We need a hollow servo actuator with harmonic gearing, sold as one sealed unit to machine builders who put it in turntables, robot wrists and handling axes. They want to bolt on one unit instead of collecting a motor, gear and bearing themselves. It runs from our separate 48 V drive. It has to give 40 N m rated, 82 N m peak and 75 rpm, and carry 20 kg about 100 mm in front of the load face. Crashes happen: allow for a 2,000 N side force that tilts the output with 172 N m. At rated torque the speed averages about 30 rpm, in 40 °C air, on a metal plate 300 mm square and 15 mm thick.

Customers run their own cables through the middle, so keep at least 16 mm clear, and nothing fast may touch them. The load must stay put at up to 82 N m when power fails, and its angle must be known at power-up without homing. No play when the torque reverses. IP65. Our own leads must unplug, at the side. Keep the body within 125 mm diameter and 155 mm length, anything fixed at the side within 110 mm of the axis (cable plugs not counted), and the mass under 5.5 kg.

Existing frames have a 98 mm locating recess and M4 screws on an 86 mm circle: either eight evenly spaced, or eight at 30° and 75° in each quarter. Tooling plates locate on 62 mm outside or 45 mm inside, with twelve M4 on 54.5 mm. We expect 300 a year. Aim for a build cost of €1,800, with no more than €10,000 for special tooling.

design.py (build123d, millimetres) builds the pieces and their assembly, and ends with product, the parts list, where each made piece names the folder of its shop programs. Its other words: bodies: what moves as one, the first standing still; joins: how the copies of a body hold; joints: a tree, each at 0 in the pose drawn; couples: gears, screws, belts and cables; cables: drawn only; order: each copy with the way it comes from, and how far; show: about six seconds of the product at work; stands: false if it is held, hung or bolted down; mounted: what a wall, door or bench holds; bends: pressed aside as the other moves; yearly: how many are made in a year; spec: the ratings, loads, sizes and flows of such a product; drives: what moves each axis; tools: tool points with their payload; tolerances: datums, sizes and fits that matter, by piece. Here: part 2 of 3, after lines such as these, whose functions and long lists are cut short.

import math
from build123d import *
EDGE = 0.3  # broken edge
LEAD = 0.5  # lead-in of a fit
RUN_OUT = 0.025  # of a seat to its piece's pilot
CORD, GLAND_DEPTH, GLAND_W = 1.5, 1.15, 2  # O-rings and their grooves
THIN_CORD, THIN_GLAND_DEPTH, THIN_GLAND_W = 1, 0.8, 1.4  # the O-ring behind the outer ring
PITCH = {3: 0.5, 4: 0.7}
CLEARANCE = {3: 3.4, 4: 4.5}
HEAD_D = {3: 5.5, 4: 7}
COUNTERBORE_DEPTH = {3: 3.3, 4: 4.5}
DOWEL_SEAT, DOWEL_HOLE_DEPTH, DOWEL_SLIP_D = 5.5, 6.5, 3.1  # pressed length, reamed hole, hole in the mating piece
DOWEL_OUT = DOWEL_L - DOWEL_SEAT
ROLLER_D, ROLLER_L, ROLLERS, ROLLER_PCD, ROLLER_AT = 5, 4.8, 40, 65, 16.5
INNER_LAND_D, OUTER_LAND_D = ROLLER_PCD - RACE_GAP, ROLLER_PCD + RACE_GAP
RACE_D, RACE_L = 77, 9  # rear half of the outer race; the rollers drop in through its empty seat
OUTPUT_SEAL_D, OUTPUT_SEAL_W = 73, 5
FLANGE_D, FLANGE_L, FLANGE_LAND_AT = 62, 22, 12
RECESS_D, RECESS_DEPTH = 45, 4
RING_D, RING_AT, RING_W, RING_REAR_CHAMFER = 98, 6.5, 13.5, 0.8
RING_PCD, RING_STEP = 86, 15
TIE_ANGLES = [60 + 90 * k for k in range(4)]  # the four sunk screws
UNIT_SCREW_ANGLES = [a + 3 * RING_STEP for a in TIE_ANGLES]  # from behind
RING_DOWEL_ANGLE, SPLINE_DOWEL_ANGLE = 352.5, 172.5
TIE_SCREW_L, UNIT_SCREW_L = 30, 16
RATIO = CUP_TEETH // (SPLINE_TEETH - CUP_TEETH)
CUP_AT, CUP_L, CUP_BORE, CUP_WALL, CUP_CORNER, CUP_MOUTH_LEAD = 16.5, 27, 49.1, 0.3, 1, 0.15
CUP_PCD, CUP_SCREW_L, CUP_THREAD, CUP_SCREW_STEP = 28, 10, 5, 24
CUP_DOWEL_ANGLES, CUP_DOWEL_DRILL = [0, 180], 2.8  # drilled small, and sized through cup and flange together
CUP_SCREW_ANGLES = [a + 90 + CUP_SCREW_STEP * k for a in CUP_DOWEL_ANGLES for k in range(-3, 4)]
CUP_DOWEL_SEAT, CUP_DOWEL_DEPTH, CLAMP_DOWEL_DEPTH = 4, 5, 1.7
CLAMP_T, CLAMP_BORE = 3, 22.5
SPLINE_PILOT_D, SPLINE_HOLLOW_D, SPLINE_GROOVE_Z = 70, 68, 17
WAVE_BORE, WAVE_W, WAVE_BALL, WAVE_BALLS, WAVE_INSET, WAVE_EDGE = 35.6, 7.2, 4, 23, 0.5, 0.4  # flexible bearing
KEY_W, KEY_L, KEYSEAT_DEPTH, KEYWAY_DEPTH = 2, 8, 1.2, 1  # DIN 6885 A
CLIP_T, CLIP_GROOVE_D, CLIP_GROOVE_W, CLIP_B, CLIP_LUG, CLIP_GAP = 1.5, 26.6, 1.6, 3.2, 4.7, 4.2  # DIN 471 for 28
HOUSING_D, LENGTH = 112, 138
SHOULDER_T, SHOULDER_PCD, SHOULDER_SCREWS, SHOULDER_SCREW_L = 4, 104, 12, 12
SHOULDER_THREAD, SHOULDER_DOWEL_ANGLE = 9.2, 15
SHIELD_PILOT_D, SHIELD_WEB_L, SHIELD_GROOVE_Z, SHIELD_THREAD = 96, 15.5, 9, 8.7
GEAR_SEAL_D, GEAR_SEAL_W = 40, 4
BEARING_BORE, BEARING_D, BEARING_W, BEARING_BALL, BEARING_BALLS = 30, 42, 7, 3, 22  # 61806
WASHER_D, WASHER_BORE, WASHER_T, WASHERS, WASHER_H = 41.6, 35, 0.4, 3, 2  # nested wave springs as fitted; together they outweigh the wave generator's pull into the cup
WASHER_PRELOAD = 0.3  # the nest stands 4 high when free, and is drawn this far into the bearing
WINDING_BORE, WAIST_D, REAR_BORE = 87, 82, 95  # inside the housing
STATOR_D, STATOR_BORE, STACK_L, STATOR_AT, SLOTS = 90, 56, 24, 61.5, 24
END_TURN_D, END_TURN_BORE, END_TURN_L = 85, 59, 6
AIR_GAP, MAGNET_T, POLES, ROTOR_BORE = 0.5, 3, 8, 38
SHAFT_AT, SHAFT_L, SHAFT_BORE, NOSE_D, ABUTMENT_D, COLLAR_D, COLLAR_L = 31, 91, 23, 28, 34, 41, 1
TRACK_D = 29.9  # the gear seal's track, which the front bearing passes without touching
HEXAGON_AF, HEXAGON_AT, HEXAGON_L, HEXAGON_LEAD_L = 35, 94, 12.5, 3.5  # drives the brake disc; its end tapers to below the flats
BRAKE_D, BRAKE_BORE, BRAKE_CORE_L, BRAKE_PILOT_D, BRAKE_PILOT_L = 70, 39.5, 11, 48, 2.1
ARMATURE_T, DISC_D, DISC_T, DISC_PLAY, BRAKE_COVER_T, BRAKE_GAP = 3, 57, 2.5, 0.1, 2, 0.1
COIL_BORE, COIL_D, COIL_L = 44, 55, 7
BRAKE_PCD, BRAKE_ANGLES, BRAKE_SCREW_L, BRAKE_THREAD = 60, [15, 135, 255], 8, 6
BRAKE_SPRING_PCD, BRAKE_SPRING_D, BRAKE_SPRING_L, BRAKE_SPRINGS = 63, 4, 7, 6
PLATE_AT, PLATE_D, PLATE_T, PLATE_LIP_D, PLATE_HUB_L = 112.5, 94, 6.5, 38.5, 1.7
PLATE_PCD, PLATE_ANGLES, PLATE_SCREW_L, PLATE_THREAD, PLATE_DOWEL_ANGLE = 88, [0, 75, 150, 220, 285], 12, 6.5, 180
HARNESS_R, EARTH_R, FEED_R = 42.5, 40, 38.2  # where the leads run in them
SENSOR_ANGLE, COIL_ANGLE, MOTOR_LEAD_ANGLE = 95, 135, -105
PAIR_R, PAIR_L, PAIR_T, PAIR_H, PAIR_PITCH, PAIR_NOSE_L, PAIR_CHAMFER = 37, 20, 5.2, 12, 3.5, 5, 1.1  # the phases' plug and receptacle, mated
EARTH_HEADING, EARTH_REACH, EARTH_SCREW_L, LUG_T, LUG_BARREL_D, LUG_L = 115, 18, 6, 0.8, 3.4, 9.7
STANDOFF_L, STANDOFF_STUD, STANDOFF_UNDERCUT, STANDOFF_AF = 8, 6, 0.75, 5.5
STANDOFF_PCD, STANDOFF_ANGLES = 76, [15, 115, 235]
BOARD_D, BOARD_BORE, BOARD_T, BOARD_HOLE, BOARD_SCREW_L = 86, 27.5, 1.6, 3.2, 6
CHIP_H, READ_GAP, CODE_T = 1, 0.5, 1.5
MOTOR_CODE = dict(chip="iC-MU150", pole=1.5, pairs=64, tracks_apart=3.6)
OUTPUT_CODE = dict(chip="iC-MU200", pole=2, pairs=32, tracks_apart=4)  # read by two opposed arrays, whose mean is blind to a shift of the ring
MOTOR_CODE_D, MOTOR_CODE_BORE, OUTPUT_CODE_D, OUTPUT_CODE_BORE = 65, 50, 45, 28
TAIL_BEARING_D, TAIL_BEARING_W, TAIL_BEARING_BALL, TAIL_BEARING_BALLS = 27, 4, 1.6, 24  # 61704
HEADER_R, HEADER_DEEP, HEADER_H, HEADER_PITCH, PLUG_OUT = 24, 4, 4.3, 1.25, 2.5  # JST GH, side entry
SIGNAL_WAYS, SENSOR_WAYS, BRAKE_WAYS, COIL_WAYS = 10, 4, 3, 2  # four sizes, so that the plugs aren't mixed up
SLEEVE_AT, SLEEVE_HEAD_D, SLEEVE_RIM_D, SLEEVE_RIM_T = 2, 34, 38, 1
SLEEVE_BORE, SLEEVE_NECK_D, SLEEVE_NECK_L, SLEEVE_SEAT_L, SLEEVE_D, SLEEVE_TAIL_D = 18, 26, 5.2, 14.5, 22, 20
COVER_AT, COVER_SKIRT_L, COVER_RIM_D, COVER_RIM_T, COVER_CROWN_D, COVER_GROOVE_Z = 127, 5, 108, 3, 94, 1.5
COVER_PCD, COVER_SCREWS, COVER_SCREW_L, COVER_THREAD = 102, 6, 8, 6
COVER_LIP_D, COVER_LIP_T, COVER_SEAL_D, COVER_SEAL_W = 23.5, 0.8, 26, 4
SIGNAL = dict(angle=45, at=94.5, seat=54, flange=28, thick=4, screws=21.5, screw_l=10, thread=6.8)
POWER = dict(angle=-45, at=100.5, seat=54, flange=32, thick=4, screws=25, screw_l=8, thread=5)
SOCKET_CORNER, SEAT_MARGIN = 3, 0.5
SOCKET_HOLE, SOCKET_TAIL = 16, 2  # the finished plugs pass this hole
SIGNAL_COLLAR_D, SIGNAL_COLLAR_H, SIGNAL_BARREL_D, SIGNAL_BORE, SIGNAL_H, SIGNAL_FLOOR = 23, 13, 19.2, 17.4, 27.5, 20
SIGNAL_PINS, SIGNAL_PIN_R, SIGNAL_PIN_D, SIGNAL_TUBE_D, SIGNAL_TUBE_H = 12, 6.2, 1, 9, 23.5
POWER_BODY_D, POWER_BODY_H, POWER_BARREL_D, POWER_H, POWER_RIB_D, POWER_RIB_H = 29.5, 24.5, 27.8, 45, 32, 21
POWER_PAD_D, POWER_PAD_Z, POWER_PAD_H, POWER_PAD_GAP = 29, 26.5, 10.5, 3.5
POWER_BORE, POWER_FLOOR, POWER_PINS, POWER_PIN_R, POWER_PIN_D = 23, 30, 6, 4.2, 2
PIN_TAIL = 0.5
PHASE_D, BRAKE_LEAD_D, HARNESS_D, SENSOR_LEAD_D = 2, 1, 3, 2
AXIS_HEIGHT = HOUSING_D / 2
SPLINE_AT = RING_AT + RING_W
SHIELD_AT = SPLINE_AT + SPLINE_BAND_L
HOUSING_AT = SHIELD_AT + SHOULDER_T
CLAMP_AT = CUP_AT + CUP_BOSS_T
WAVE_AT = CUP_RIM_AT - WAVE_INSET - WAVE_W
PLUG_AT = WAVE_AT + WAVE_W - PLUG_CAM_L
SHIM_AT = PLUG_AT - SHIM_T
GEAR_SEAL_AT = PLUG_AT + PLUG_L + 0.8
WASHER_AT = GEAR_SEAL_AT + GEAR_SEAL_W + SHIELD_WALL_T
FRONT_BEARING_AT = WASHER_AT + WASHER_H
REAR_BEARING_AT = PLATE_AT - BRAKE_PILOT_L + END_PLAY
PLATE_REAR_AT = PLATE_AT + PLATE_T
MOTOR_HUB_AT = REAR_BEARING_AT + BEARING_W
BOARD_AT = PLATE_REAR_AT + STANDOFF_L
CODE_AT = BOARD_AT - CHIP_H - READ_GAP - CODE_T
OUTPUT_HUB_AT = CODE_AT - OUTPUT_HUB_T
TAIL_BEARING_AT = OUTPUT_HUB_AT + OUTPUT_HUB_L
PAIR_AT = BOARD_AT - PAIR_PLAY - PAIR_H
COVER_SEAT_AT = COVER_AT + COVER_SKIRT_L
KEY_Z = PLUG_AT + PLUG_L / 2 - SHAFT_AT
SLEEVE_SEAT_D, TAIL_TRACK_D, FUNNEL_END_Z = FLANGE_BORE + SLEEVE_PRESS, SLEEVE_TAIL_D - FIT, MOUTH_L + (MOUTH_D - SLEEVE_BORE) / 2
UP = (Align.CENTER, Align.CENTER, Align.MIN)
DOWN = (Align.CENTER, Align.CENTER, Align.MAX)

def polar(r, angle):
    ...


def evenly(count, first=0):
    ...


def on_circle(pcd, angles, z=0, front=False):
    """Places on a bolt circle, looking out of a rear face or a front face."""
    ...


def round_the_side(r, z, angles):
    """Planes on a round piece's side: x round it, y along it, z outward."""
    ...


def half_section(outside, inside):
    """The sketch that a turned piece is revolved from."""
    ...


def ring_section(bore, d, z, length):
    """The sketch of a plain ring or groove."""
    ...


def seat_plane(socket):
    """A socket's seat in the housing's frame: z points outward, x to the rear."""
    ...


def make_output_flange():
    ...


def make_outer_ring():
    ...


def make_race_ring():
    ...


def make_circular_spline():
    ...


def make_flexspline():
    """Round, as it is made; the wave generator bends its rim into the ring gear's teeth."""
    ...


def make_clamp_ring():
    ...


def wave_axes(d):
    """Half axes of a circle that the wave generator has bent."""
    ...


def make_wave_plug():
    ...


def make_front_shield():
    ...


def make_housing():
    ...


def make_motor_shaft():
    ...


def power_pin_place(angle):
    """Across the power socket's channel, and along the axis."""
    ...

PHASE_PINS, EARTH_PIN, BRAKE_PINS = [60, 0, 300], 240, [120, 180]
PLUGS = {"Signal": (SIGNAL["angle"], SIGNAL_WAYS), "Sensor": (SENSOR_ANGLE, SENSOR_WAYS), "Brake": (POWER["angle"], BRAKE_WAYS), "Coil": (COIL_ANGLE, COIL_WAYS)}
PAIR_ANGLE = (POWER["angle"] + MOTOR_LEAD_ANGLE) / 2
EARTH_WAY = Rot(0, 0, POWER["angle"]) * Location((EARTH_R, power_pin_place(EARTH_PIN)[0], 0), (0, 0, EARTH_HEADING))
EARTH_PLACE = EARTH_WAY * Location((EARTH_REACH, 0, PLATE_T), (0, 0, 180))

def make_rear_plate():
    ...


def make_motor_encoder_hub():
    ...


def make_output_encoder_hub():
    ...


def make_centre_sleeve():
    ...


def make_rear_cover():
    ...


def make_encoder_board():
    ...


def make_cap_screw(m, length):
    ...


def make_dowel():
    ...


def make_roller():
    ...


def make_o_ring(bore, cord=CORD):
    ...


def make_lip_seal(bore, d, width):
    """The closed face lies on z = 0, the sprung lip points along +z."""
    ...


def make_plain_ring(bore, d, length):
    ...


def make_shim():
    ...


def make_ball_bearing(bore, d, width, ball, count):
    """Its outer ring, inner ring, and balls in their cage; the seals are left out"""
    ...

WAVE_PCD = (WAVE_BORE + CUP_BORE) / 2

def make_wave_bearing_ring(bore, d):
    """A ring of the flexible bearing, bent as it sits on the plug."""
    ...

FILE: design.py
def make_wave_bearing_balls():
    a, b = wave_axes(WAVE_PCD)
    with BuildPart() as balls:
        with BuildSketch(Plane.XY.offset(WAVE_W / 2 + 0.8)):
            Ellipse(a + 0.8, b + 0.8)
            Ellipse(a - 0.8, b - 0.8, mode=Mode.SUBTRACT)
        extrude(amount=WAVE_BALL / 2)
        with Locations([(polar(a, t)[0], polar(b, t)[1], WAVE_W / 2) for t in evenly(WAVE_BALLS)]):
            Sphere(WAVE_BALL / 2)
    return balls.part


def make_key():
    with BuildPart() as key:
        with BuildSketch():
            SlotOverall(KEY_L, KEY_W)
        extrude(amount=KEY_W)
    return key.part


def make_circlip():
    inner = CLIP_GROOVE_D / 2
    with BuildPart() as clip:
        with BuildSketch():
            with Locations((0, 0.2 * CLIP_B)):
                Circle(inner + 0.8 * CLIP_B)
            Rectangle(3 * CLIP_GAP, inner + CLIP_LUG, align=(Align.CENTER, Align.MAX))
            Circle(inner + CLIP_LUG, mode=Mode.INTERSECT)
            Circle(inner, mode=Mode.SUBTRACT)
            Rectangle(CLIP_GAP, NOSE_D, align=(Align.CENTER, Align.MAX), mode=Mode.SUBTRACT)
            with Locations([(side * CLIP_GAP, -inner - 2) for side in (-1, 1)]):
                Circle(1, mode=Mode.SUBTRACT)
        extrude(amount=CLIP_T)
    return clip.part


def make_wave_washer():
    rise = (WASHER_H + WASHER_PRELOAD - WASHERS * WASHER_T) / 2
    rims = [Edge.make_spline([(*polar(d / 2, a), rise + polar(rise, 3 * a)[0]) for a in evenly(36)], periodic=True) for d in (WASHER_BORE, WASHER_D)]
    with BuildPart() as washer:
        extrude(Face.make_surface_from_curves(*rims), amount=WASHER_T, dir=(0, 0, 1))
    return washer.part


def stator_slots():
    with BuildSketch() as slots:
        with PolarLocations(0, SLOTS):
            Polygon((END_TURN_BORE / 2 + 1, -1.8), (END_TURN_D / 2 - 2.5, -3.2), (END_TURN_D / 2 - 2.5, 3.2), (END_TURN_BORE / 2 + 1, 1.8), align=None)
    return slots.sketch


def make_stator_stack():
    with BuildPart() as stack:
        revolve(half_section([(STATOR_D, 0, EDGE), (STATOR_D, STACK_L, EDGE)], [(STATOR_BORE, 0), (STATOR_BORE, STACK_L)]), axis=Axis.Z)
        extrude(stator_slots(), amount=STACK_L, mode=Mode.SUBTRACT)
        with PolarLocations(STATOR_BORE / 2, SLOTS):
            Box(6, 1.5, STACK_L, align=UP, mode=Mode.SUBTRACT)
    return stack.part


def make_stator_winding():
    with BuildPart() as winding:
        for z in (-END_TURN_L, STACK_L):
            revolve(ring_section(END_TURN_BORE, END_TURN_D, z, END_TURN_L), axis=Axis.Z)
        ends = winding.edges().filter_by(GeomType.CIRCLE).group_by(Axis.Z)
        fillet(ends[0] + ends[-1], 2)
        extrude(stator_slots(), amount=STACK_L)
    return winding.part


def make_winding_sensors():
    with BuildPart() as sensors:
        Box(4, 8, 1, align=UP)
    return sensors.part


ROTOR_D = STATOR_BORE - 2 * AIR_GAP


def make_rotor_magnet():
    with BuildPart() as magnet:
        revolve(ring_section(ROTOR_D - 2 * MAGNET_T, ROTOR_D, 0, STACK_L), axis=Axis.Z, revolution_arc=0.85 * 360 / POLES)
    return magnet.part


# The brake is drawn released, with its mounting face on z = 0.
ARMATURE_Z = -BRAKE_CORE_L - ARMATURE_T
DISC_Z = ARMATURE_Z - BRAKE_GAP - DISC_T
BRAKE_COVER_Z = DISC_Z - BRAKE_GAP - BRAKE_COVER_T
BRAKE_POST_ANGLES = [a + 60 for a in BRAKE_ANGLES]
BRAKE_SPRING_ANGLES = evenly(BRAKE_SPRINGS, BRAKE_ANGLES[0] + 30)


def make_brake_core():
    with BuildPart() as core:
        revolve(half_section([(BRAKE_D, -BRAKE_CORE_L, EDGE), (BRAKE_D, 0, EDGE)],
                             [(BRAKE_BORE, -BRAKE_CORE_L, EDGE), (BRAKE_BORE, -BRAKE_PILOT_L), (BRAKE_PILOT_D, -BRAKE_PILOT_L), (BRAKE_PILOT_D, 0, EDGE)]), axis=Axis.Z)
        revolve(ring_section(COIL_BORE, COIL_D, -BRAKE_CORE_L, COIL_L), axis=Axis.Z, mode=Mode.SUBTRACT)
        with Locations(on_circle(BRAKE_PCD, BRAKE_ANGLES)):
            Cylinder(3 / 2, BRAKE_THREAD, align=DOWN, mode=Mode.SUBTRACT)
        with Locations(on_circle(BRAKE_SPRING_PCD, BRAKE_SPRING_ANGLES, -BRAKE_CORE_L)):
            Cylinder(BRAKE_SPRING_D / 2 + 0.1, BRAKE_SPRING_L, align=UP, mode=Mode.SUBTRACT)
    return core.part


def make_brake_armature():
    with BuildPart() as armature:
        revolve(ring_section(BRAKE_BORE, BRAKE_D, ARMATURE_Z, ARMATURE_T), axis=Axis.Z)
        with Locations(on_circle(BRAKE_SPRING_PCD, BRAKE_POST_ANGLES)):
            Hole(BRAKE_SPRING_D / 2 + 0.05, depth=-BRAKE_COVER_Z)
    return armature.part


def make_brake_cover():
    with BuildPart() as cover:
        revolve(ring_section(BRAKE_BORE, BRAKE_D, BRAKE_COVER_Z, BRAKE_COVER_T), axis=Axis.Z)
        with Locations(on_circle(BRAKE_SPRING_PCD, BRAKE_POST_ANGLES, BRAKE_COVER_Z)):
            Cylinder(BRAKE_SPRING_D / 2, -BRAKE_COVER_Z - BRAKE_CORE_L, align=UP)
    return cover.part


def make_brake_disc():
    with BuildPart() as disc:
        with BuildSketch(Plane.XY.offset(DISC_Z)):
            Circle(DISC_D / 2)
            RegularPolygon((HEXAGON_AF + DISC_PLAY) / 2, 6, major_radius=False, mode=Mode.SUBTRACT)
        extrude(amount=DISC_T)
        chamfer(disc.edges().filter_by(GeomType.LINE).filter_by(Plane.XY).group_by(Axis.Z)[0], LEAD)
    return disc.part


def make_standoff():
    with BuildPart() as standoff:
        Cylinder(0.59 * STANDOFF_AF, STANDOFF_L, align=UP)
        chamfer(standoff.edges().filter_by(GeomType.CIRCLE), 0.08 * STANDOFF_AF)
        with BuildSketch():
            RegularPolygon(STANDOFF_AF / 2, 6, major_radius=False, rotation=30)
        extrude(amount=STANDOFF_L, mode=Mode.INTERSECT)
        with Locations((0, 0, STANDOFF_L)):
            Cylinder(3 / 2, STANDOFF_STUD, align=DOWN, mode=Mode.SUBTRACT)
        Cylinder(3 / 2 - 0.65 * PITCH[3], STANDOFF_UNDERCUT, align=DOWN)
        with Locations((0, 0, -STANDOFF_UNDERCUT)):
            Cylinder(3 / 2, STANDOFF_STUD - STANDOFF_UNDERCUT, align=DOWN)
        chamfer(standoff.edges().group_by(Axis.Z)[0], EDGE)
    return standoff.part


def make_earth_lug():
    with BuildPart() as lug:
        with BuildSketch():
            Circle(HEAD_D[3] / 2)
            Rectangle(LUG_L / 2 + 0.5, 2.8, align=(Align.MIN, Align.CENTER))
            Circle(BOARD_HOLE / 2, mode=Mode.SUBTRACT)
        extrude(amount=LUG_T)
        with BuildSketch(Plane.YZ.offset(LUG_L / 2)):
            with Locations((0, LUG_BARREL_D / 2)):
                Circle(LUG_BARREL_D / 2)
                Circle(PHASE_D / 2, mode=Mode.SUBTRACT)
        extrude(amount=LUG_L / 2)
    return lug.part


def make_header(ways):
    """Its mouth looks along +x; the plug's latch catches in the window of its roof."""
    with BuildPart() as header:
        Box(HEADER_DEEP, HEADER_PITCH * ways + 3.2, HEADER_H, align=UP)
        with Locations((0.6, 0, 0.5)):
            Box(HEADER_DEEP, HEADER_PITCH * ways + 1.3, HEADER_H - 1, align=UP, mode=Mode.SUBTRACT)
        with Locations((0, 0, 1)):
            Box(1.6, 3, HEADER_H, align=UP, mode=Mode.SUBTRACT)
    return header.part


def make_harness_plug(ways):
    with BuildPart() as plug:
        with Locations((0.6 - HEADER_DEEP / 2, 0, 0.5)):
            Box(HEADER_DEEP - 0.6 + PLUG_OUT, HEADER_PITCH * ways + 1.2, HEADER_H - 1.05, align=(Align.MIN, Align.CENTER, Align.MIN))
        with BuildSketch(Plane.XZ):
            Polygon((-0.7, HEADER_H - 0.55), (0.75, HEADER_H - 0.55), (0.75, HEADER_H - 0.15), align=None)
        extrude(amount=1.3, both=True)
    return plug.part


def phase_nose():
    """The nose is round on one side only, so that it mates one way."""
    with BuildSketch(Plane.XZ) as nose:
        with Locations((0, PAIR_H / 2)):
            Rectangle(PAIR_T - 1.4, PAIR_H - 1.4)
        fillet(nose.vertices().group_by(Axis.Y)[-1], 1.5)
    return nose.sketch


def make_phase_connector(way):
    """One half of the pair, with its mating face on y = 0 and its leads toward +y (the receptacle, way 1) or -y (the plug, way -1)."""
    with BuildPart() as half:
        Box(PAIR_T, PAIR_L / 2, PAIR_H, align=(Align.CENTER, Align.MIN if way > 0 else Align.MAX, Align.MIN))
        chamfer(half.edges().filter_by(Axis.Z).group_by(Axis.Y)[-1 if way > 0 else 0], PAIR_CHAMFER)
        extrude(phase_nose(), amount=PAIR_NOSE_L, dir=(0, 1, 0), mode=Mode.SUBTRACT if way > 0 else Mode.ADD)
    return half.part


def socket_flange(socket):
    with BuildSketch() as flange:
        RectangleRounded(socket["flange"], socket["flange"], SOCKET_CORNER)
        with GridLocations(socket["screws"], socket["screws"], 2, 2):
            Circle(CLEARANCE[3] / 2, mode=Mode.SUBTRACT)
    return flange.sketch


def make_signal_socket():
    with BuildPart() as shell:
        extrude(socket_flange(SIGNAL), amount=SIGNAL["thick"])
        Cylinder(SIGNAL_COLLAR_D / 2, SIGNAL_COLLAR_H, align=UP)
        Cylinder(SIGNAL_BARREL_D / 2, SIGNAL_H, align=UP)
        Cylinder(SOCKET_HOLE / 2 - 0.1, SOCKET_TAIL, align=DOWN)
        with Locations((0, 0, SIGNAL_H)):
            CounterBoreHole(SOCKET_HOLE / 2 - 1, SIGNAL_BORE / 2, SIGNAL_H - SIGNAL_FLOOR + 2)
        middle = (SIGNAL["thick"] + SIGNAL_COLLAR_H) / 2
        with BuildSketch(*round_the_side(SIGNAL_COLLAR_D / 2 - 0.7, middle, [90, 270])):  # flats
            Rectangle(10, SIGNAL_COLLAR_H - SIGNAL["thick"])
        extrude(amount=1, mode=Mode.SUBTRACT)
        with BuildSketch(*round_the_side(SIGNAL_COLLAR_D / 2 - 1, middle, [90, 270])):  # and their round marks
            Circle(2.5)
        extrude(amount=1, mode=Mode.SUBTRACT)
        with BuildSketch(*round_the_side(SIGNAL_COLLAR_D / 2 - 0.4, middle, [a + s for a in (0, 180) for s in (-35, -20, 20, 35)])):  # grip flutes
            SlotOverall(7, 1, rotation=90)
        extrude(amount=1, mode=Mode.SUBTRACT)
        with BuildSketch(*round_the_side(SIGNAL_BARREL_D / 2 - 0.5, SIGNAL_COLLAR_H + 3, evenly(3, 55))):  # catches of the plug's lock
            SlotOverall(5, 2)
        extrude(amount=1, mode=Mode.SUBTRACT)
        with BuildSketch(*round_the_side(SIGNAL_BARREL_D / 2 - 0.4, SIGNAL_COLLAR_H + 7, [165])):  # and its guide
            SlotOverall(9, 3, rotation=90)
        extrude(amount=1, mode=Mode.SUBTRACT)
        with BuildSketch(*round_the_side(SIGNAL_BORE / 2 + 0.2, (SIGNAL_FLOOR + SIGNAL_H) / 2, [40])):  # coding key
            Rectangle(1.8, SIGNAL_H - SIGNAL_FLOOR)
        extrude(amount=-1)
    return shell.part


def make_signal_insert():
    with BuildPart() as insert:
        with Locations((0, 0, SIGNAL_FLOOR)):
            Cylinder(SOCKET_HOLE / 2 - 1, SIGNAL_FLOOR + SOCKET_TAIL, align=DOWN)
            Cylinder(SIGNAL_BORE / 2, 2, align=DOWN)
            with PolarLocations(SIGNAL_PIN_R, SIGNAL_PINS):
                Cylinder(SIGNAL_PIN_D / 2, SIGNAL_TUBE_H - SIGNAL_FLOOR, align=UP)
        revolve(ring_section(SIGNAL_TUBE_D - 1.5, SIGNAL_TUBE_D, SIGNAL_FLOOR, SIGNAL_TUBE_H - SIGNAL_FLOOR), axis=Axis.Z)
    return insert.part


def make_power_socket():
    with BuildPart() as shell:
        extrude(socket_flange(POWER), amount=POWER["thick"])
        Hole(SOCKET_HOLE / 2)
        revolve(half_section([(SOCKET_HOLE - 0.2, -SOCKET_TAIL), (SOCKET_HOLE - 0.2, 0), (POWER_BODY_D, 0), (POWER_BODY_D, POWER_BODY_H, EDGE),
                              (POWER_BARREL_D, POWER_BODY_H), (POWER_BARREL_D, POWER_H, -1.5)],
                             [(SOCKET_HOLE - 2, -SOCKET_TAIL), (SOCKET_HOLE - 2, POWER_FLOOR - 2), (POWER_BORE, POWER_FLOOR - 2), (POWER_BORE, POWER_H, LEAD)]), axis=Axis.Z)
        with BuildSketch(Plane.XY.offset(POWER["thick"])):  # grip pads, parted where the screws pass
            Circle(POWER_RIB_D / 2)
            with PolarLocations(POWER_RIB_D / 2, 4, 45):
                Rectangle(POWER_RIB_D / 2, HEAD_D[3] + 1, mode=Mode.SUBTRACT)
            Circle(POWER_BORE / 2, mode=Mode.SUBTRACT)
        extrude(amount=POWER_RIB_H - POWER["thick"])
        with BuildSketch(*round_the_side(POWER_RIB_D / 2 - 0.5, POWER_RIB_H - 8.5, [a + s for a in evenly(4) for s in (-22, 22)])):  # flutes
            SlotOverall(12, 1.4, rotation=90)
        extrude(amount=1, mode=Mode.SUBTRACT)
        with BuildSketch(*round_the_side(POWER_BARREL_D / 2 - 0.2, (POWER_RIB_H + POWER_BODY_H) / 2, evenly(2, 90))):  # notches in the lock ring
            Rectangle(5, 2)
        extrude(amount=2, mode=Mode.SUBTRACT)
        with BuildSketch(Plane.XY.offset(POWER_PAD_Z)):  # four raised pads of the quick lock
            Circle(POWER_PAD_D / 2)
            with PolarLocations(POWER_PAD_D / 2, 4):
                Rectangle(POWER_PAD_D / 2, POWER_PAD_GAP, mode=Mode.SUBTRACT)
            Circle(POWER_BORE / 2 + 1, mode=Mode.SUBTRACT)
        extrude(amount=POWER_PAD_H)
    return shell.part


def make_power_insert():
    with BuildPart() as insert:
        with Locations((0, 0, POWER_FLOOR)):
            Cylinder(SOCKET_HOLE / 2 - 1, POWER_FLOOR + SOCKET_TAIL, align=DOWN)
            Cylinder(POWER_BORE / 2, 2, align=DOWN)
            with PolarLocations(POWER_PIN_R, POWER_PINS):
                Hole(POWER_PIN_D / 2)
    return insert.part


def make_power_pin():
    with BuildPart() as pin:
        with Locations((0, 0, -SOCKET_TAIL - PIN_TAIL)):
            Cylinder(POWER_PIN_D / 2, SOCKET_TAIL + PIN_TAIL + POWER_H - 5, align=UP)
        chamfer(pin.edges().sort_by(Axis.Z)[-1], LEAD)
    return pin.part


# ---- Places: the axis lies along x, with the output face at x = 0
AXIS = Location(Plane((0, 0, AXIS_HEIGHT), x_dir=(0, 0, 1), z_dir=(1, 0, 0)))
FLIP = Rot(180, 0, 0)
FRONT, REAR = [-1, 0, 0], [1, 0, 0]


def at(station, angle=0):
    return AXIS * Location((0, 0, station), (0, 0, angle))


def round_at(station, pcd, angles, front=False):
    return [AXIS * place for place in on_circle(pcd, angles, station, front)]


def socket_at(socket):
    return at(HOUSING_AT) * Location(seat_plane(socket))


def socket_screws(socket):
    half = socket["screws"] / 2
    return [socket_at(socket) * Pos(u * half, v * half, socket["thick"]) for u in (-1, 1) for v in (-1, 1)]


def header_at(angle):
    return at(BOARD_AT + BOARD_T, angle) * Pos(HEADER_R, 0, 0)


PAIR_PLACE = at(PAIR_AT, PAIR_ANGLE) * Pos(PAIR_R, 0, 0)
SHIELD_RING_BORE, SPLINE_RING_BORE, COVER_RING_BORE = 93, 67, 92  # O-rings, stretched a little onto their grooves

if __name__ == "__main__":
    roller, dowel, magnet, standoff, power_pin = make_roller(), make_dowel(), make_rotor_magnet(), make_standoff(), make_power_pin()
    m3x6, m3x8, m3x10, m3x12 = (make_cap_screw(3, length) for length in (BOARD_SCREW_L, COVER_SCREW_L, CUP_SCREW_L, PLATE_SCREW_L))
    m4x12, m4x16, m4x30 = (make_cap_screw(4, length) for length in (SHOULDER_SCREW_L, UNIT_SCREW_L, TIE_SCREW_L))
    bearing_outer, bearing_inner, bearing_balls = make_ball_bearing(BEARING_BORE, BEARING_D, BEARING_W, BEARING_BALL, BEARING_BALLS)
    tail_outer, tail_inner, tail_balls = make_ball_bearing(SLEEVE_TAIL_D, TAIL_BEARING_D, TAIL_BEARING_W, TAIL_BEARING_BALL, TAIL_BEARING_BALLS)
    socket_ring, wave_washer = make_o_ring(SOCKET_HOLE), make_wave_washer()
    brake_spring = make_plain_ring(BRAKE_SPRING_D - 1.2, BRAKE_SPRING_D, BRAKE_SPRING_L)
    assembly = Compound(children=[
        at(HOUSING_AT) * make_housing(),  # Housing-1
        at(SHIELD_AT) * make_front_shield(),  # Front shield-1
        at(0) * make_output_flange(),  # Output flange-1
        at(RING_AT) * make_outer_ring(),  # Outer ring-1
        at(ROLLER_AT) * make_race_ring(),  # Race ring-1
        *[at(ROLLER_AT, a) * Location((ROLLER_PCD / 2, 0, 0), (0, 45 * (-1) ** k, 0)) * roller for k, a in enumerate(evenly(ROLLERS))],  # Roller
        at(RING_AT) * make_lip_seal(FLANGE_D, OUTPUT_SEAL_D, OUTPUT_SEAL_W),  # Output seal-1
        at(SPLINE_AT) * make_circular_spline(),  # Circular spline-1

        at(CUP_AT) * make_flexspline(),  # Flexspline-1
        at(CLAMP_AT) * make_clamp_ring(),  # Clamp ring-1
        *[place * m3x10 for place in round_at(CLAMP_AT + CLAMP_T, CUP_PCD, CUP_SCREW_ANGLES)],  # Cup screw
        *[place * dowel for place in round_at(CUP_AT - CUP_DOWEL_SEAT, CUP_PCD, CUP_DOWEL_ANGLES)],  # Cup dowel
        *[place * m4x16 for place in round_at(SHIELD_AT - COUNTERBORE_DEPTH[4], RING_PCD, UNIT_SCREW_ANGLES)],  # Gear unit screw
        *[place * m4x30 for place in round_at(RING_AT + COUNTERBORE_DEPTH[4], RING_PCD, TIE_ANGLES, front=True)],  # Tie screw
        *[place * m4x12 for place in round_at(SHIELD_AT, SHOULDER_PCD, evenly(SHOULDER_SCREWS), front=True)],  # Shoulder screw
        at(SPLINE_AT - DOWEL_SEAT, RING_DOWEL_ANGLE) * Pos(RING_PCD / 2, 0, 0) * dowel,  # Dowel-1
        at(SHIELD_AT - DOWEL_OUT, SPLINE_DOWEL_ANGLE) * Pos(RING_PCD / 2, 0, 0) * dowel,  # Dowel-2
        at(HOUSING_AT - DOWEL_OUT, SHOULDER_DOWEL_ANGLE) * Pos(SHOULDER_PCD / 2, 0, 0) * dowel,  # Dowel-3
        at(PLATE_AT - DOWEL_SEAT, PLATE_DOWEL_ANGLE) * Pos(PLATE_PCD / 2, 0, 0) * dowel,  # Dowel-4
        at(SPLINE_AT + THIN_GLAND_DEPTH / 2) * make_o_ring(RACE_D, THIN_CORD),  # Bearing O-ring-1
        at(SPLINE_AT + SPLINE_GROOVE_Z + GLAND_W / 2) * make_o_ring(SPLINE_PILOT_D - GLAND_DEPTH - CORD),  # Spline O-ring-1
        at(SHIELD_AT + SHIELD_GROOVE_Z + GLAND_W / 2) * make_o_ring(SHIELD_PILOT_D - GLAND_DEPTH - CORD),  # Shield O-ring-1
        at(COVER_AT + COVER_GROOVE_Z + GLAND_W / 2) * make_o_ring(REAR_BORE - GLAND_DEPTH - CORD),  # Cover O-ring-1
        at(RECESS_DEPTH + GLAND_DEPTH / 2) * make_o_ring(SLEEVE_NECK_D + LEAD),  # Sleeve O-ring-1
        *[socket_at(socket) * Pos(0, 0, -GLAND_DEPTH / 2) * socket_ring for socket in (SIGNAL, POWER)],  # Socket O-ring
        at(PLUG_AT) * make_wave_plug(),  # Wave plug-1
        at(WAVE_AT) * make_wave_bearing_ring(WAVE_BORE, WAVE_PCD - WAVE_BALL),  # Wave bearing inner ring-1
        at(WAVE_AT) * make_wave_bearing_balls(),  # Wave bearing balls-1
        at(WAVE_AT) * make_wave_bearing_ring(WAVE_PCD + WAVE_BALL, CUP_BORE),  # Wave bearing outer ring-1
        at(SHAFT_AT + KEY_Z) * Location((NOSE_D / 2 - KEYSEAT_DEPTH, 0, 0), (0, 90, 0)) * make_key(),  # Key-1
        at(SHIM_AT) * make_shim(),  # Shim ring-1
        at(SHIM_AT - CLIP_T) * make_circlip(),  # Circlip-1
        at(SHAFT_AT) * make_motor_shaft(),  # Motor shaft-1
        at(GEAR_SEAL_AT + GEAR_SEAL_W) * FLIP * make_lip_seal(TRACK_D, GEAR_SEAL_D, GEAR_SEAL_W),  # Gear seal-1
        *[at(WASHER_AT + k * WASHER_T) * wave_washer for k in range(WASHERS)],  # Wave spring washer
        *[at(station) * bearing_outer for station in (FRONT_BEARING_AT, REAR_BEARING_AT)],  # Motor bearing outer ring
        *[at(station) * bearing_inner for station in (FRONT_BEARING_AT, REAR_BEARING_AT)],  # Motor bearing inner ring
        *[at(station) * bearing_balls for station in (FRONT_BEARING_AT, REAR_BEARING_AT)],  # Motor bearing balls
        at(STATOR_AT) * make_stator_stack(),  # Stator stack-1
        at(STATOR_AT) * make_stator_winding(),  # Stator winding-1
        at(STATOR_AT + STACK_L + END_TURN_L, SENSOR_ANGLE) * Pos(FEED_R, 0, 0) * make_winding_sensors(),  # Winding sensors-1
        at(STATOR_AT) * make_plain_ring(ROTOR_BORE, ROTOR_D - 2 * MAGNET_T, STACK_L),  # Rotor yoke-1
        *[at(STATOR_AT, a) * magnet for a in evenly(POLES)],  # Rotor magnet
        at(PLATE_AT) * make_brake_core(),  # Brake core-1
        at(PLATE_AT - BRAKE_CORE_L + LEAD) * make_plain_ring(COIL_BORE, COIL_D, COIL_L - LEAD),  # Brake coil-1
        *[place * brake_spring for place in round_at(PLATE_AT - BRAKE_CORE_L, BRAKE_SPRING_PCD, BRAKE_SPRING_ANGLES)],  # Brake spring
        at(PLATE_AT) * make_brake_armature(),  # Brake armature-1
        at(PLATE_AT) * make_brake_cover(),  # Brake cover-1
        at(PLATE_AT) * make_brake_disc(),  # Brake disc-1
        *[place * m3x8 for place in round_at(PLATE_REAR_AT - COUNTERBORE_DEPTH[3], BRAKE_PCD, BRAKE_ANGLES)],  # Brake screw
        at(PLATE_AT) * make_rear_plate(),  # Rear plate-1
        *[place * m3x12 for place in round_at(PLATE_REAR_AT, PLATE_PCD, PLATE_ANGLES)],  # Plate screw
        PAIR_PLACE * make_phase_connector(1),  # Phase receptacle-1
        PAIR_PLACE * make_phase_connector(-1),  # Phase plug-1
        at(PLATE_AT) * EARTH_PLACE * make_earth_lug(),  # Earth lug-1
        at(PLATE_AT + LUG_T) * EARTH_PLACE * m3x6,  # Earth screw-1
        at(MOTOR_HUB_AT) * make_motor_encoder_hub(),  # Motor encoder hub-1
        at(CODE_AT) * make_plain_ring(MOTOR_CODE_BORE, MOTOR_CODE_D, CODE_T),  # Motor code ring-1
        at(SLEEVE_AT) * make_centre_sleeve(),  # Centre sleeve-1
        at(OUTPUT_HUB_AT) * make_output_encoder_hub(),  # Output encoder hub-1
        at(CODE_AT) * make_plain_ring(OUTPUT_CODE_BORE, OUTPUT_CODE_D, CODE_T),  # Output code ring-1
        *[place * standoff for place in round_at(PLATE_REAR_AT, STANDOFF_PCD, STANDOFF_ANGLES)],  # Standoff
        at(BOARD_AT) * make_encoder_board(),  # Encoder board-1
        *[place * m3x6 for place in round_at(BOARD_AT + BOARD_T, STANDOFF_PCD, STANDOFF_ANGLES)],  # Board screw
        header_at(SIGNAL["angle"]) * make_header(SIGNAL_WAYS),  # Signal header-1
        header_at(SIGNAL["angle"]) * make_harness_plug(SIGNAL_WAYS),  # Signal plug-1
        header_at(SENSOR_ANGLE) * make_header(SENSOR_WAYS),  # Sensor header-1
        header_at(SENSOR_ANGLE) * make_harness_plug(SENSOR_WAYS),  # Sensor plug-1
        header_at(POWER["angle"]) * make_header(BRAKE_WAYS),  # Brake header-1
        header_at(POWER["angle"]) * make_harness_plug(BRAKE_WAYS),  # Brake plug-1
        header_at(COIL_ANGLE) * make_header(COIL_WAYS),  # Coil header-1
        header_at(COIL_ANGLE) * make_harness_plug(COIL_WAYS),  # Coil plug-1
        at(TAIL_BEARING_AT) * tail_outer,  # Tail bearing outer ring-1
        at(TAIL_BEARING_AT) * tail_inner,  # Tail bearing inner ring-1
        at(TAIL_BEARING_AT) * tail_balls,  # Tail bearing balls-1
        at(COVER_AT) * make_rear_cover(),  # Rear cover-1
        at(LENGTH - COVER_SEAL_W) * make_lip_seal(TAIL_TRACK_D, COVER_SEAL_D, COVER_SEAL_W),  # Cover seal-1
        *[place * m3x8 for place in round_at(COVER_SEAT_AT + COVER_RIM_T, COVER_PCD, evenly(COVER_SCREWS))],  # Cover screw
        socket_at(SIGNAL) * make_signal_socket(),  # Signal socket-1
        socket_at(SIGNAL) * make_signal_insert(),  # Signal socket insert-1
        *[place * m3x10 for place in socket_screws(SIGNAL)],  # Signal socket screw
        socket_at(POWER) * make_power_socket(),  # Power socket-1
        socket_at(POWER) * make_power_insert(),  # Power socket insert-1
        *[socket_at(POWER) * Pos(*polar(POWER_PIN_R, a)) * power_pin for a in evenly(POWER_PINS)],  # Power socket pin
        *[place * m3x8 for place in socket_screws(POWER)],  # Power socket screw
    ])


# ---- The product
def copies(name, count):
    return [f"{name}-{k + 1}" for k in range(count)]


def outward(angle):
    return list((at(0, angle) * Pos(1, 0, 0)).position - AXIS.position)


def thread(m, place, depth):
    return {"male": False, "d": m, "pitch": PITCH[m], "from": list(place.position), "to": list((place * Pos(0, 0, -depth)).position)}


def threads(m, places, depth):
    return [thread(m, place, depth) for place in places]


def made(folder, material, finish, **more):
    return {"folder": folder, "material": material, "finish": finish, **more}


def bought(name, material, finish, grams, **more):
    return {"bought": name, "material": material, "finish": finish, "grams": grams, **more}


def cap_screw(m, length, finish="blackened steel"):
    return {"bought": f"ISO4762 M{m}x{length}", "finish": finish}


def outdoor_screw(m, length, finish="stainless steel"):
    return {**cap_screw(m, length, finish), "material": "stainless steel A4-80"}


def o_ring(bore, cord=CORD):
    return {"bought": f"ORING {bore}x{cord}", "material": "rubber FKM", "finish": "black rubber"}


def lip_seal(bore, d, width, grams):
    return bought(f"rotary shaft seal {bore} x {d} x {width}, fkm", "rubber FKM", "black rubber", grams)


def route(angle, *points, start=Pos()):
    """Points are (radius, across, station) at an angle round the axis, each with its heading in the same terms."""
    frame = at(0, angle) * start
    return [["frame", list((frame * Pos(*p)).position), list((frame * Pos(*way)).position - frame.position)] for p, way in points]


def cable(d, finish, through):
    return {"d": d, "finish": finish, "through": through}


INWARD, OUTWARD, REARWARD = (-1, 0, 0), (1, 0, 0), (0, 0, 1)
WIRE_BEND, LEAD_BEND, HARNESS_BEND = 3.25 * PHASE_D, 3.5 * BRAKE_LEAD_D, 3.1 * HARNESS_D
PIN_END_R, WINDING_END_AT, COIL_AT = POWER["seat"] - SOCKET_TAIL - PIN_TAIL, STATOR_AT + STACK_L + END_TURN_L, PLATE_AT - BRAKE_CORE_L + COIL_L / 2
PLUG_END_R, PLUG_MIDDLE_AT, LUG_AT = HEADER_R + HEADER_DEEP / 2 + PLUG_OUT, BOARD_AT + BOARD_T + HEADER_H / 2, PLATE_REAR_AT + LUG_BARREL_D / 2
PAIR_COS, PAIR_SIN = polar(1, POWER["angle"] - PAIR_ANGLE)


def to_the_plug(angle, r, t=0):
    return route(angle, ((r, t, PLUG_MIDDLE_AT - HARNESS_BEND), REARWARD), ((r - HARNESS_BEND, t, PLUG_MIDDLE_AT), INWARD), ((PLUG_END_R, t, PLUG_MIDDLE_AT), INWARD))


def from_the_pin(angle, r, bend):
    t, z = power_pin_place(angle)
    return route(POWER["angle"], ((PIN_END_R, t, z), INWARD), ((r + bend, t, z), INWARD), ((r, t, z + bend), REARWARD))


def to_the_pair(pole, way):
    """A phase rises in line with the pair, and turns into its pole: the radius at which it rises, and its points from there."""
    t = power_pin_place(PHASE_PINS[pole])[0]
    along, z = (t + PAIR_R * PAIR_SIN) / PAIR_COS, PAIR_AT + PAIR_H / 2 + (pole - 1) * PAIR_PITCH
    return PAIR_R * PAIR_COS + along * PAIR_SIN, route(PAIR_ANGLE, ((PAIR_R, way * along, z - WIRE_BEND), REARWARD), ((PAIR_R, way * (along - WIRE_BEND), z), (0, -way, 0)),
                                                       ((PAIR_R, way * PAIR_L / 2, z), (0, -way, 0)))


def phase_feed(pole, finish):
    r, rest = to_the_pair(pole, 1)
    return cable(PHASE_D, finish, from_the_pin(PHASE_PINS[pole], r, WIRE_BEND) + rest)


def phase_lead(pole, finish):
    t = -power_pin_place(PHASE_PINS[pole])[0]
    return cable(PHASE_D, finish, route(MOTOR_LEAD_ANGLE, ((FEED_R, t, WINDING_END_AT), REARWARD)) + to_the_pair(pole, -1)[1])


def earth_lead():
    return cable(PHASE_D, "green plastic", from_the_pin(EARTH_PIN, EARTH_R, WIRE_BEND) + route(
        0, ((0, 0, LUG_AT - WIRE_BEND), REARWARD), ((WIRE_BEND, 0, LUG_AT), OUTWARD), ((EARTH_REACH - LUG_L + 2, 0, LUG_AT), OUTWARD), start=EARTH_WAY))


def brake_feed(pin, way, finish):
    return cable(BRAKE_LEAD_D, finish, from_the_pin(pin, FEED_R, LEAD_BEND) + to_the_plug(POWER["angle"], FEED_R, way * HEADER_PITCH))


def coil_lead(way, finish):
    t = way * HEADER_PITCH / 2
    r = math.sqrt((BRAKE_D / 2) ** 2 - t**2)
    return cable(BRAKE_LEAD_D, finish, route(COIL_ANGLE, ((r, t, COIL_AT), OUTWARD), ((r + LEAD_BEND, t, COIL_AT + LEAD_BEND), REARWARD)) + to_the_plug(COIL_ANGLE, r + LEAD_BEND, t))


def signal_harness():
    return cable(HARNESS_D, "grey plastic", route(SIGNAL["angle"], ((SIGNAL["seat"] - SOCKET_TAIL, 0, SIGNAL["at"]), INWARD),
                                                  ((HARNESS_R, 0, SIGNAL["at"] + HARNESS_BEND), REARWARD)) + to_the_plug(SIGNAL["angle"], HARNESS_R))


def sensor_lead():
    return cable(SENSOR_LEAD_D, "white plastic", route(SENSOR_ANGLE, ((FEED_R, 0, WINDING_END_AT + 1), REARWARD), ((HARNESS_R, 0, COIL_AT), REARWARD)) + to_the_plug(SENSOR_ANGLE, HARNESS_R))


def code_ring(code, d, bore, grams):
    return bought(f"magnetic nonius code ring {d} x {bore} x {CODE_T}, {code['pairs']} pole pairs of {code['pole']} mm poles, for {code['chip']}", "ferrite-filled plastic", "black plastic", grams)


GAUGE_ANGLE = 165  # clear of most holes


def gauged(d, z):
    return [*polar(d / 2, GAUGE_ANGLE), z]


def toleranced(face, pilot, seats=(), steps=()):
    """The datums are a face (diameter, z) and a pilot. Pilot and seats are (diameter, z, band about the drawn size), steps (diameter, z, plus or minus)."""
    return {"general": "ISO 2768-mK", "datums": [gauged(*face), gauged(*pilot[:2])],
            "features": [{"at": gauged(*pilot[:2]), "size": pilot[2]}, *({"at": gauged(d, z), "size": band, "position": RUN_OUT} for d, z, band in seats),
                         *({"at": gauged(d, z), "place": band} for d, z, band in steps)]}


# Motor, brake, code rings and output seal are made to these sizes by their suppliers
MOTOR = f"frameless servo motor {STATOR_D} x {STACK_L}, bore {ROTOR_BORE}, 48 V, 0.9 N m rated, 1.9 N m peak, 6000 rpm, with PT1000 and PTC 100 C"
BRAKE = "spring-applied hollow-shaft brake 1.5 N m, 24 V 9 W, 70 x 19, hexagon 35"
MOTOR_BEARING = "sealed deep groove ball bearing 61806-2RZ, 30 x 42 x 7"
TAIL_BEARING = "sealed deep groove ball bearing 61704-2RS, 20 x 27 x 4"
WAVE_BEARING = "flexible ball bearing 35.6 x 49.1 x 7.2"
SIGNAL_SOCKET = "sealed flange receptacle, 12 pins, 60 V 5 A, IP67"
POWER_SOCKET = "sealed flange receptacle, 6 pins, 630 V 28 A, IP67"
PHASE_PAIR = "keyed in-line connector MR30, 3 poles, 500 V, 15 A rated, 30 A peak"
HARD_DOWEL = bought("hardened dowel pin 3 m6 x 8, steel, ISO 8734", "hardened steel, 60 HRC", "ground steel", 0.44)
GOLD = "#d9c23a gold"
PHASE_COLOURS = ["red plastic", "black plastic", "white plastic"]
ROLLER_DROP = (RACE_D + INNER_LAND_D) / 4 - ROLLER_PCD / 2  # from the middle of the empty race seat, down the flank to its place

product = {
    "name": "Hollow-shaft servo actuator with strain wave gear, size 20, 80 to 1",
    "yearly": 300,
    "pieces": {
        "Housing": made("housing", "aluminium 6061-T6", "anodised aluminium"),
        "Front shield": made("front_shield", "aluminium 6061-T6", "anodised aluminium"),
        "Output flange": made("output_flange", "alloy steel 42CrMo4", "chrome"),
        "Outer ring": made("outer_ring", "alloy steel 42CrMo4", "chrome"),
        "Race ring": made("race_ring", "bearing steel 100Cr6", "ground steel"),
        "Circular spline": made("circular_spline", "ductile iron", "chrome"),
        # The cup is drawn round, as it is made, with the wave bearing 0.3 into its wall; in the gear it is oval
        "Flexspline": made("flexspline", "alloy steel 42CrMo4", "bright steel", flexible=True),
        "Clamp ring": made("clamp_ring", "alloy steel 42CrMo4", "bright steel"),
        "Wave plug": made("wave_plug", "steel C45", "bright steel"),
        "Motor shaft": made("motor_shaft", "alloy steel 42CrMo4", "ground steel"),
        "Rear plate": made("rear_plate", "aluminium 6061-T6", "aluminium"),
        "Motor encoder hub": made("motor_encoder_hub", "stainless steel 430", "stainless steel"),
        "Output encoder hub": made("output_encoder_hub", "stainless steel 430", "stainless steel"),
        "Centre sleeve": made("centre_sleeve", "stainless steel 420", "stainless steel"),
        "Rear cover": made("rear_cover", "aluminium 6061-T6", "anodised aluminium"),
        "Encoder board": made("encoder_board", "FR4", "green"),
        "Roller": bought("cylindrical bearing roller 5 x 4.8, DIN 5402", "bearing steel", "ground steel", 0.73),
        "Wave bearing inner ring": bought(WAVE_BEARING, "bearing steel", "ground steel", 9),
        "Wave bearing balls": bought(WAVE_BEARING, "steel balls in a polyamide cage", "bright steel", 7),
        "Wave bearing outer ring": bought(WAVE_BEARING, "bearing steel", "ground steel", 11),
        "Motor bearing outer ring": bought(MOTOR_BEARING, "bearing steel", "ground steel", 12),
        "Motor bearing inner ring": bought(MOTOR_BEARING, "bearing steel", "ground steel", 10),
        "Motor bearing balls": bought(MOTOR_BEARING, "steel balls in a steel cage", "bright steel", 3),
        "Tail bearing outer ring": bought(TAIL_BEARING, "bearing steel", "ground steel", 3),
        "Tail bearing inner ring": bought(TAIL_BEARING, "bearing steel", "ground steel", 2.4),
        "Tail bearing balls": bought(TAIL_BEARING, "steel balls in a steel cage", "bright steel", 0.5),
        "Wave spring washer": bought("wave spring washer for a 42 bore, 41.6 x 35 x 0.4, 3.2 high, 62 N at 1.2", "spring steel", "bright steel", 1.25, flexible=True),
        "Key": bought("parallel key DIN6885 A 2 x 2 x 8, steel C45", "steel C45", "bright steel", 0.24),
        "Circlip": bought("shaft circlip DIN 471 28 x 1.5, groove 26.6 x 1.6", "spring steel", "blackened spring steel", 2.7, flexible=True),
        "Shim ring": bought("shim ring 28 x 40 x 0.5, steel, DIN 988", "steel", "bright steel", 2.5),
        "Stator stack": bought(MOTOR, "laminated silicon steel", "steel", 494),
        "Stator winding": bought(MOTOR, "copper, potted", "copper", 290),
        "Winding sensors": bought(MOTOR, "sensors in a sleeve", "white plastic", 0.06),
        "Rotor yoke": bought(MOTOR, "steel", "steel", 142),
        "Rotor magnet": bought(MOTOR, "neodymium", "nickel", 9.4),
        "Brake core": bought(BRAKE, "soft steel", "zinc steel", 160, threads=threads(3, on_circle(BRAKE_PCD, BRAKE_ANGLES), BRAKE_THREAD)),
        "Brake coil": bought(BRAKE, "copper, potted", "copper", 35),
        "Brake spring": bought(BRAKE, "spring steel", "bright steel", 0.2),
        "Brake armature": bought(BRAKE, "steel", "grey steel", 60),
        "Brake cover": bought(BRAKE, "steel", "zinc steel", 43),
        "Brake disc": bought(BRAKE, "resin friction lining", "black plastic", 8),
        "Motor code ring": code_ring(MOTOR_CODE, MOTOR_CODE_D, MOTOR_CODE_BORE, 7),
        "Output code ring": code_ring(OUTPUT_CODE, OUTPUT_CODE_D, OUTPUT_CODE_BORE, 5),
        "Output seal": lip_seal(FLANGE_D, OUTPUT_SEAL_D, OUTPUT_SEAL_W, 11),
        "Gear seal": lip_seal(BEARING_BORE, GEAR_SEAL_D, GEAR_SEAL_W, 4),
        "Cover seal": lip_seal(SLEEVE_TAIL_D, COVER_SEAL_D, COVER_SEAL_W, 2),
        "Bearing O-ring": o_ring(RACE_D, THIN_CORD),
        "Spline O-ring": o_ring(SPLINE_RING_BORE),
        "Shield O-ring": o_ring(SHIELD_RING_BORE),
        "Cover O-ring": o_ring(COVER_RING_BORE),
        "Sleeve O-ring": o_ring(SLEEVE_NECK_D + LEAD),
        "Socket O-ring": o_ring(SOCKET_HOLE),
        "Signal socket": bought(SIGNAL_SOCKET, "brass, plated", GOLD, 45),
        "Signal socket insert": bought(SIGNAL_SOCKET, "polyamide with brass pins", GOLD, 8),
        "Power socket": bought(POWER_SOCKET, "zinc die casting, plated", GOLD, 110),
        "Power socket insert": bought(POWER_SOCKET, "polyamide", "yellow plastic", 8),
        "Power socket pin": bought(POWER_SOCKET, "brass, plated", "gold", 1.2),
        "Signal header": bought("JST GH header SM10B, 10 ways, 50 V 1 A", "polyamide", "white plastic", 0.3),
        "Signal plug": bought("JST GH latching plug GHR-10V, 10 ways, 50 V 1 A", "polyamide", "white plastic", 0.2),
        "Sensor header": bought("JST GH header SM04B, 4 ways, 50 V 1 A", "polyamide", "white plastic", 0.15),
        "Sensor plug": bought("JST GH latching plug GHR-04V, 4 ways, 50 V 1 A", "polyamide", "white plastic", 0.1),
        "Brake header": bought("JST GH header SM03B, 3 ways, 50 V 1 A", "polyamide", "white plastic", 0.13),
        "Brake plug": bought("JST GH latching plug GHR-03V, 3 ways, 50 V 1 A", "polyamide", "white plastic", 0.08),
        "Coil header": bought("JST GH header SM02B, 2 ways, 50 V 1 A", "polyamide", "white plastic", 0.1),
        "Coil plug": bought("JST GH latching plug GHR-02V, 2 ways, 50 V 1 A", "polyamide", "white plastic", 0.06),
        "Phase receptacle": bought(PHASE_PAIR, "polyamide with gilt brass contacts", "yellow plastic", 1.2),
        "Phase plug": bought(PHASE_PAIR, "polyamide with gilt brass contacts", "yellow plastic", 1.5),
        "Earth lug": bought("bare crimp ring terminal JST 1.25-3, M3, 0.5-1.5 mm2", "copper, tinned", "tin", 0.5),
        "Standoff": bought("male-female hexagon standoff M3 x 8 + 6, 5.5 across flats, brass", "brass", "brass", 1.78, threads=[
            {**thread(3, Pos(0, 0, -STANDOFF_UNDERCUT), STANDOFF_STUD - STANDOFF_UNDERCUT), "male": True}, thread(3, Pos(0, 0, STANDOFF_L), STANDOFF_STUD)]),
        "Dowel": HARD_DOWEL,
        "Cup dowel": HARD_DOWEL,
        "Cup screw": cap_screw(3, CUP_SCREW_L),
        "Gear unit screw": cap_screw(4, UNIT_SCREW_L),
        "Tie screw": outdoor_screw(4, TIE_SCREW_L),
        "Shoulder screw": outdoor_screw(4, SHOULDER_SCREW_L),
        "Brake screw": cap_screw(3, BRAKE_SCREW_L),
        "Plate screw": cap_screw(3, PLATE_SCREW_L),
        "Earth screw": cap_screw(3, EARTH_SCREW_L, "zinc steel"),
        "Board screw": cap_screw(3, BOARD_SCREW_L, "zinc steel"),
        "Cover screw": outdoor_screw(3, COVER_SCREW_L),
        "Signal socket screw": outdoor_screw(3, SIGNAL["screw_l"], "black oxide"),
        "Power socket screw": outdoor_screw(3, POWER["screw_l"], GOLD),
    },
    # Rollers and balls go round at about half their inner ring's speed, and the wave bearing's outer ring stays with the cup
    # while its oval shape turns with the rotor; each is listed with its inner ring
    "bodies": {
        "frame": ["Housing-1"],
        "output": ["Output flange-1", *copies("Roller", ROLLERS), "Flexspline-1", "Clamp ring-1", *copies("Cup screw", len(CUP_SCREW_ANGLES)), *copies("Cup dowel", 2),
                   "Centre sleeve-1", "Sleeve O-ring-1", "Output encoder hub-1", "Output code ring-1", "Tail bearing inner ring-1", "Tail bearing balls-1"],
        "rotor": ["Motor shaft-1", "Rotor yoke-1", *copies("Rotor magnet", POLES), "Wave plug-1", "Key-1", "Shim ring-1", "Circlip-1", "Wave bearing inner ring-1",
                  "Wave bearing balls-1", "Wave bearing outer ring-1", *copies("Motor bearing inner ring", 2), *copies("Motor bearing balls", 2), "Brake disc-1",
                  "Motor encoder hub-1", "Motor code ring-1"],
    },
    # The brake disc floats on the shaft's hexagon, and the ball bearings' outer rings slide in their bores
    "joins": [
        ["Output seal-1", "Outer ring-1", "press"], ["Gear seal-1", "Front shield-1", "press"], ["Cover seal-1", "Rear cover-1", "press"],
        ["Race ring-1", "Outer ring-1", "press"],
        *[[name, "Output flange-1", "press"] for name in copies("Cup dowel", 2)],
        ["Dowel-1", "Outer ring-1", "press"], ["Dowel-2", "Front shield-1", "press"], ["Dowel-3", "Housing-1", "press"], ["Dowel-4", "Housing-1", "press"],
        ["Wave bearing inner ring-1", "Wave plug-1", "press"], ["Wave plug-1", "Motor shaft-1", "press"],
        *[[name, "Motor shaft-1", "press"] for name in copies("Motor bearing inner ring", 2)],
        ["Stator stack-1", "Housing-1", "glue"], ["Rotor yoke-1", "Motor shaft-1", "glue"],
        ["Motor encoder hub-1", "Motor shaft-1", "press"], ["Motor code ring-1", "Motor encoder hub-1", "glue"],
        ["Centre sleeve-1", "Output flange-1", "press"], ["Output code ring-1", "Output encoder hub-1", "glue"],
        ["Output encoder hub-1", "Centre sleeve-1", "press"], ["Tail bearing inner ring-1", "Centre sleeve-1", "press"],
        # Inside the bought socket, insert and contacts are held by latches
        ["Power socket insert-1", "Power socket-1", "press"], *[[name, "Power socket insert-1", "press"] for name in copies("Power socket pin", POWER_PINS)],
        *[[f"{name} header-1", "Encoder board-1", "solder"] for name in PLUGS],
        *[[f"{name} plug-1", f"{name} header-1", "snap"] for name in PLUGS],
    ],
    "joints": [
        {"name": "output", "type": "hinge", "on": "frame", "moves": "output", "at": [ROLLER_AT, 0, AXIS_HEIGHT], "axis": REAR},
        {"name": "motor", "type": "hinge", "on": "frame", "moves": "rotor", "at": [STATOR_AT, 0, AXIS_HEIGHT], "axis": REAR},
    ],
    "couples": [{"follows": "motor", "drive": "output", "ratio": -RATIO, "between": ["Wave bearing outer ring-1", "Flexspline-1"]}],
    "bends": [["Flexspline-1", "Wave bearing outer ring-1"]],
    # At 70 per cent in the gear, and with 0.08 N m lost in the gear seal and the bearings, the motor gives 46 N m rated and 102 N m peak; the gear bears 40 and 82
    "drives": [{"joint": "output", "by": ["Stator stack-1", "Rotor yoke-1"], "rated": 40, "peak": 82, "speed": 450, "brake": True}],
    "tools": [{"on": "Output flange-1", "at": [0, 0, AXIS_HEIGHT], "payload_kg": 20}],
    # Supply, all from the separate servo drive, which limits each current, and whose stop input removes torque and cuts the brake's 24 V:
    #   48 V bus, three phases, 11.5 A rated and 24 A peak: power socket, three leads of 1.5 mm2, phase receptacle and plug, stator winding; earth to the lug on the rear plate
    #   24 V, 0.4 A: power socket, two leads, brake plug, two tracks on the encoder board, coil plug, the coil's two leads
    #   5 V, 0.3 A: signal socket, harness of ten cores, encoder board; the three Hall arrays answer in one BiSS chain on the harness's RS-422 clock and data pairs
    #   PT1000 and PTC: lead of four cores, encoder board, harness, the drive's temperature inputs; it derates from 95 C and trips at 100 C, which also guards gear and board
    "cables": [
        *[lead(pole, finish) for lead in (phase_feed, phase_lead) for pole, finish in enumerate(PHASE_COLOURS)], earth_lead(),
        brake_feed(BRAKE_PINS[0], -1, "brown plastic"), brake_feed(BRAKE_PINS[1], 1, "blue plastic"), coil_lead(-1, "blue plastic"), coil_lead(1, "brown plastic"),
        signal_harness(), sensor_lead(),
    ],
    # Stator, brake and sockets come with their leads and plugs on, tested. The sockets' plugs go in through the wall, all leads are laid back in the
    # housing's channels, and the plate's open notches pass over them; the order names each plug only where it is plugged in
    "order": [
        {"put": ["Housing-1"]},
        {"put": ["Stator stack-1", "Stator winding-1", "Winding sensors-1"], "from": FRONT, "travel": 60},
        {"put": ["Dowel-3"], "from": FRONT, "travel": 10},
        {"put": ["Dowel-4"], "from": REAR, "travel": 40},
        {"put": ["Socket O-ring-1"], "from": outward(SIGNAL["angle"]), "travel": 10},
        {"put": ["Signal socket-1", "Signal socket insert-1"], "from": outward(SIGNAL["angle"]), "travel": 20},
        {"put": copies("Signal socket screw", 4), "from": outward(SIGNAL["angle"]), "travel": 35},
        {"put": ["Socket O-ring-2"], "from": outward(POWER["angle"]), "travel": 10},
        {"put": ["Power socket-1", "Power socket insert-1", *copies("Power socket pin", POWER_PINS)], "from": outward(POWER["angle"]), "travel": 20},
        {"put": copies("Power socket screw", 4), "from": outward(POWER["angle"]), "travel": 55},
        {"group": "motor encoder", "steps": [{"put": ["Motor encoder hub-1"]}, {"put": ["Motor code ring-1"], "from": REAR, "travel": 10}]},
        {"group": "rotor", "steps": [
            {"put": ["Motor shaft-1"]},
            {"put": ["Rotor yoke-1", *copies("Rotor magnet", POLES)], "from": REAR, "travel": 65},
            {"put": ["Motor bearing outer ring-1", "Motor bearing balls-1", "Motor bearing inner ring-1"], "from": FRONT, "travel": 35},
            # The brake goes on by itself, in view and released by 24 V, which frees its disc to find the hexagon; only then is the bearing pressed
            {"put": ["Brake core-1", "Brake coil-1", *copies("Brake spring", BRAKE_SPRINGS), "Brake armature-1", "Brake disc-1", "Brake cover-1"], "from": REAR, "travel": 35},
            {"put": ["Motor bearing outer ring-2", "Motor bearing balls-2", "Motor bearing inner ring-2"], "from": REAR, "travel": 15},
            {"put": ["Rear plate-1"], "from": REAR, "travel": 15},
            {"put": copies("Brake screw", 3), "from": REAR, "travel": 15},
            {"put": copies("Standoff", 3), "from": REAR, "travel": 15},
            {"put": ["@motor encoder"], "from": REAR, "travel": 15}]},
        {"put": ["@rotor"], "from": REAR, "travel": 115},
        {"put": copies("Plate screw", len(PLATE_ANGLES)), "from": REAR, "travel": 40},
        {"put": ["Earth lug-1"], "from": REAR, "travel": 30},
        {"put": ["Earth screw-1"], "from": REAR, "travel": 30},
        {"put": ["Phase receptacle-1", "Phase plug-1"], "from": REAR, "travel": 30},
        {"group": "shield", "steps": [
            {"put": ["Front shield-1"]},
            {"put": ["Gear seal-1"], "from": FRONT, "travel": 20},
            {"put": ["Dowel-2"], "from": FRONT, "travel": 10},
            {"put": ["Shield O-ring-1"], "from": REAR, "travel": 25},
            *[{"put": [name], "from": REAR, "travel": 15} for name in copies("Wave spring washer", WASHERS)]]},
        {"put": ["@shield"], "from": FRONT, "travel": 35},
        {"put": copies("Shoulder screw", SHOULDER_SCREWS), "from": FRONT, "travel": 20},
        {"put": ["Key-1"], "path": [[0, 0, 3], [-20, 0, 0]]},
        {"group": "wave generator", "steps": [
            {"put": ["Wave plug-1"]},
            {"put": ["Wave bearing inner ring-1", "Wave bearing balls-1", "Wave bearing outer ring-1"], "from": FRONT, "travel": 12}]},
        {"put": ["@wave generator"], "from": FRONT, "travel": 20},
        {"put": ["Shim ring-1"], "from": FRONT, "travel": 10},
        {"put": ["Circlip-1"], "from": FRONT, "travel": 10},
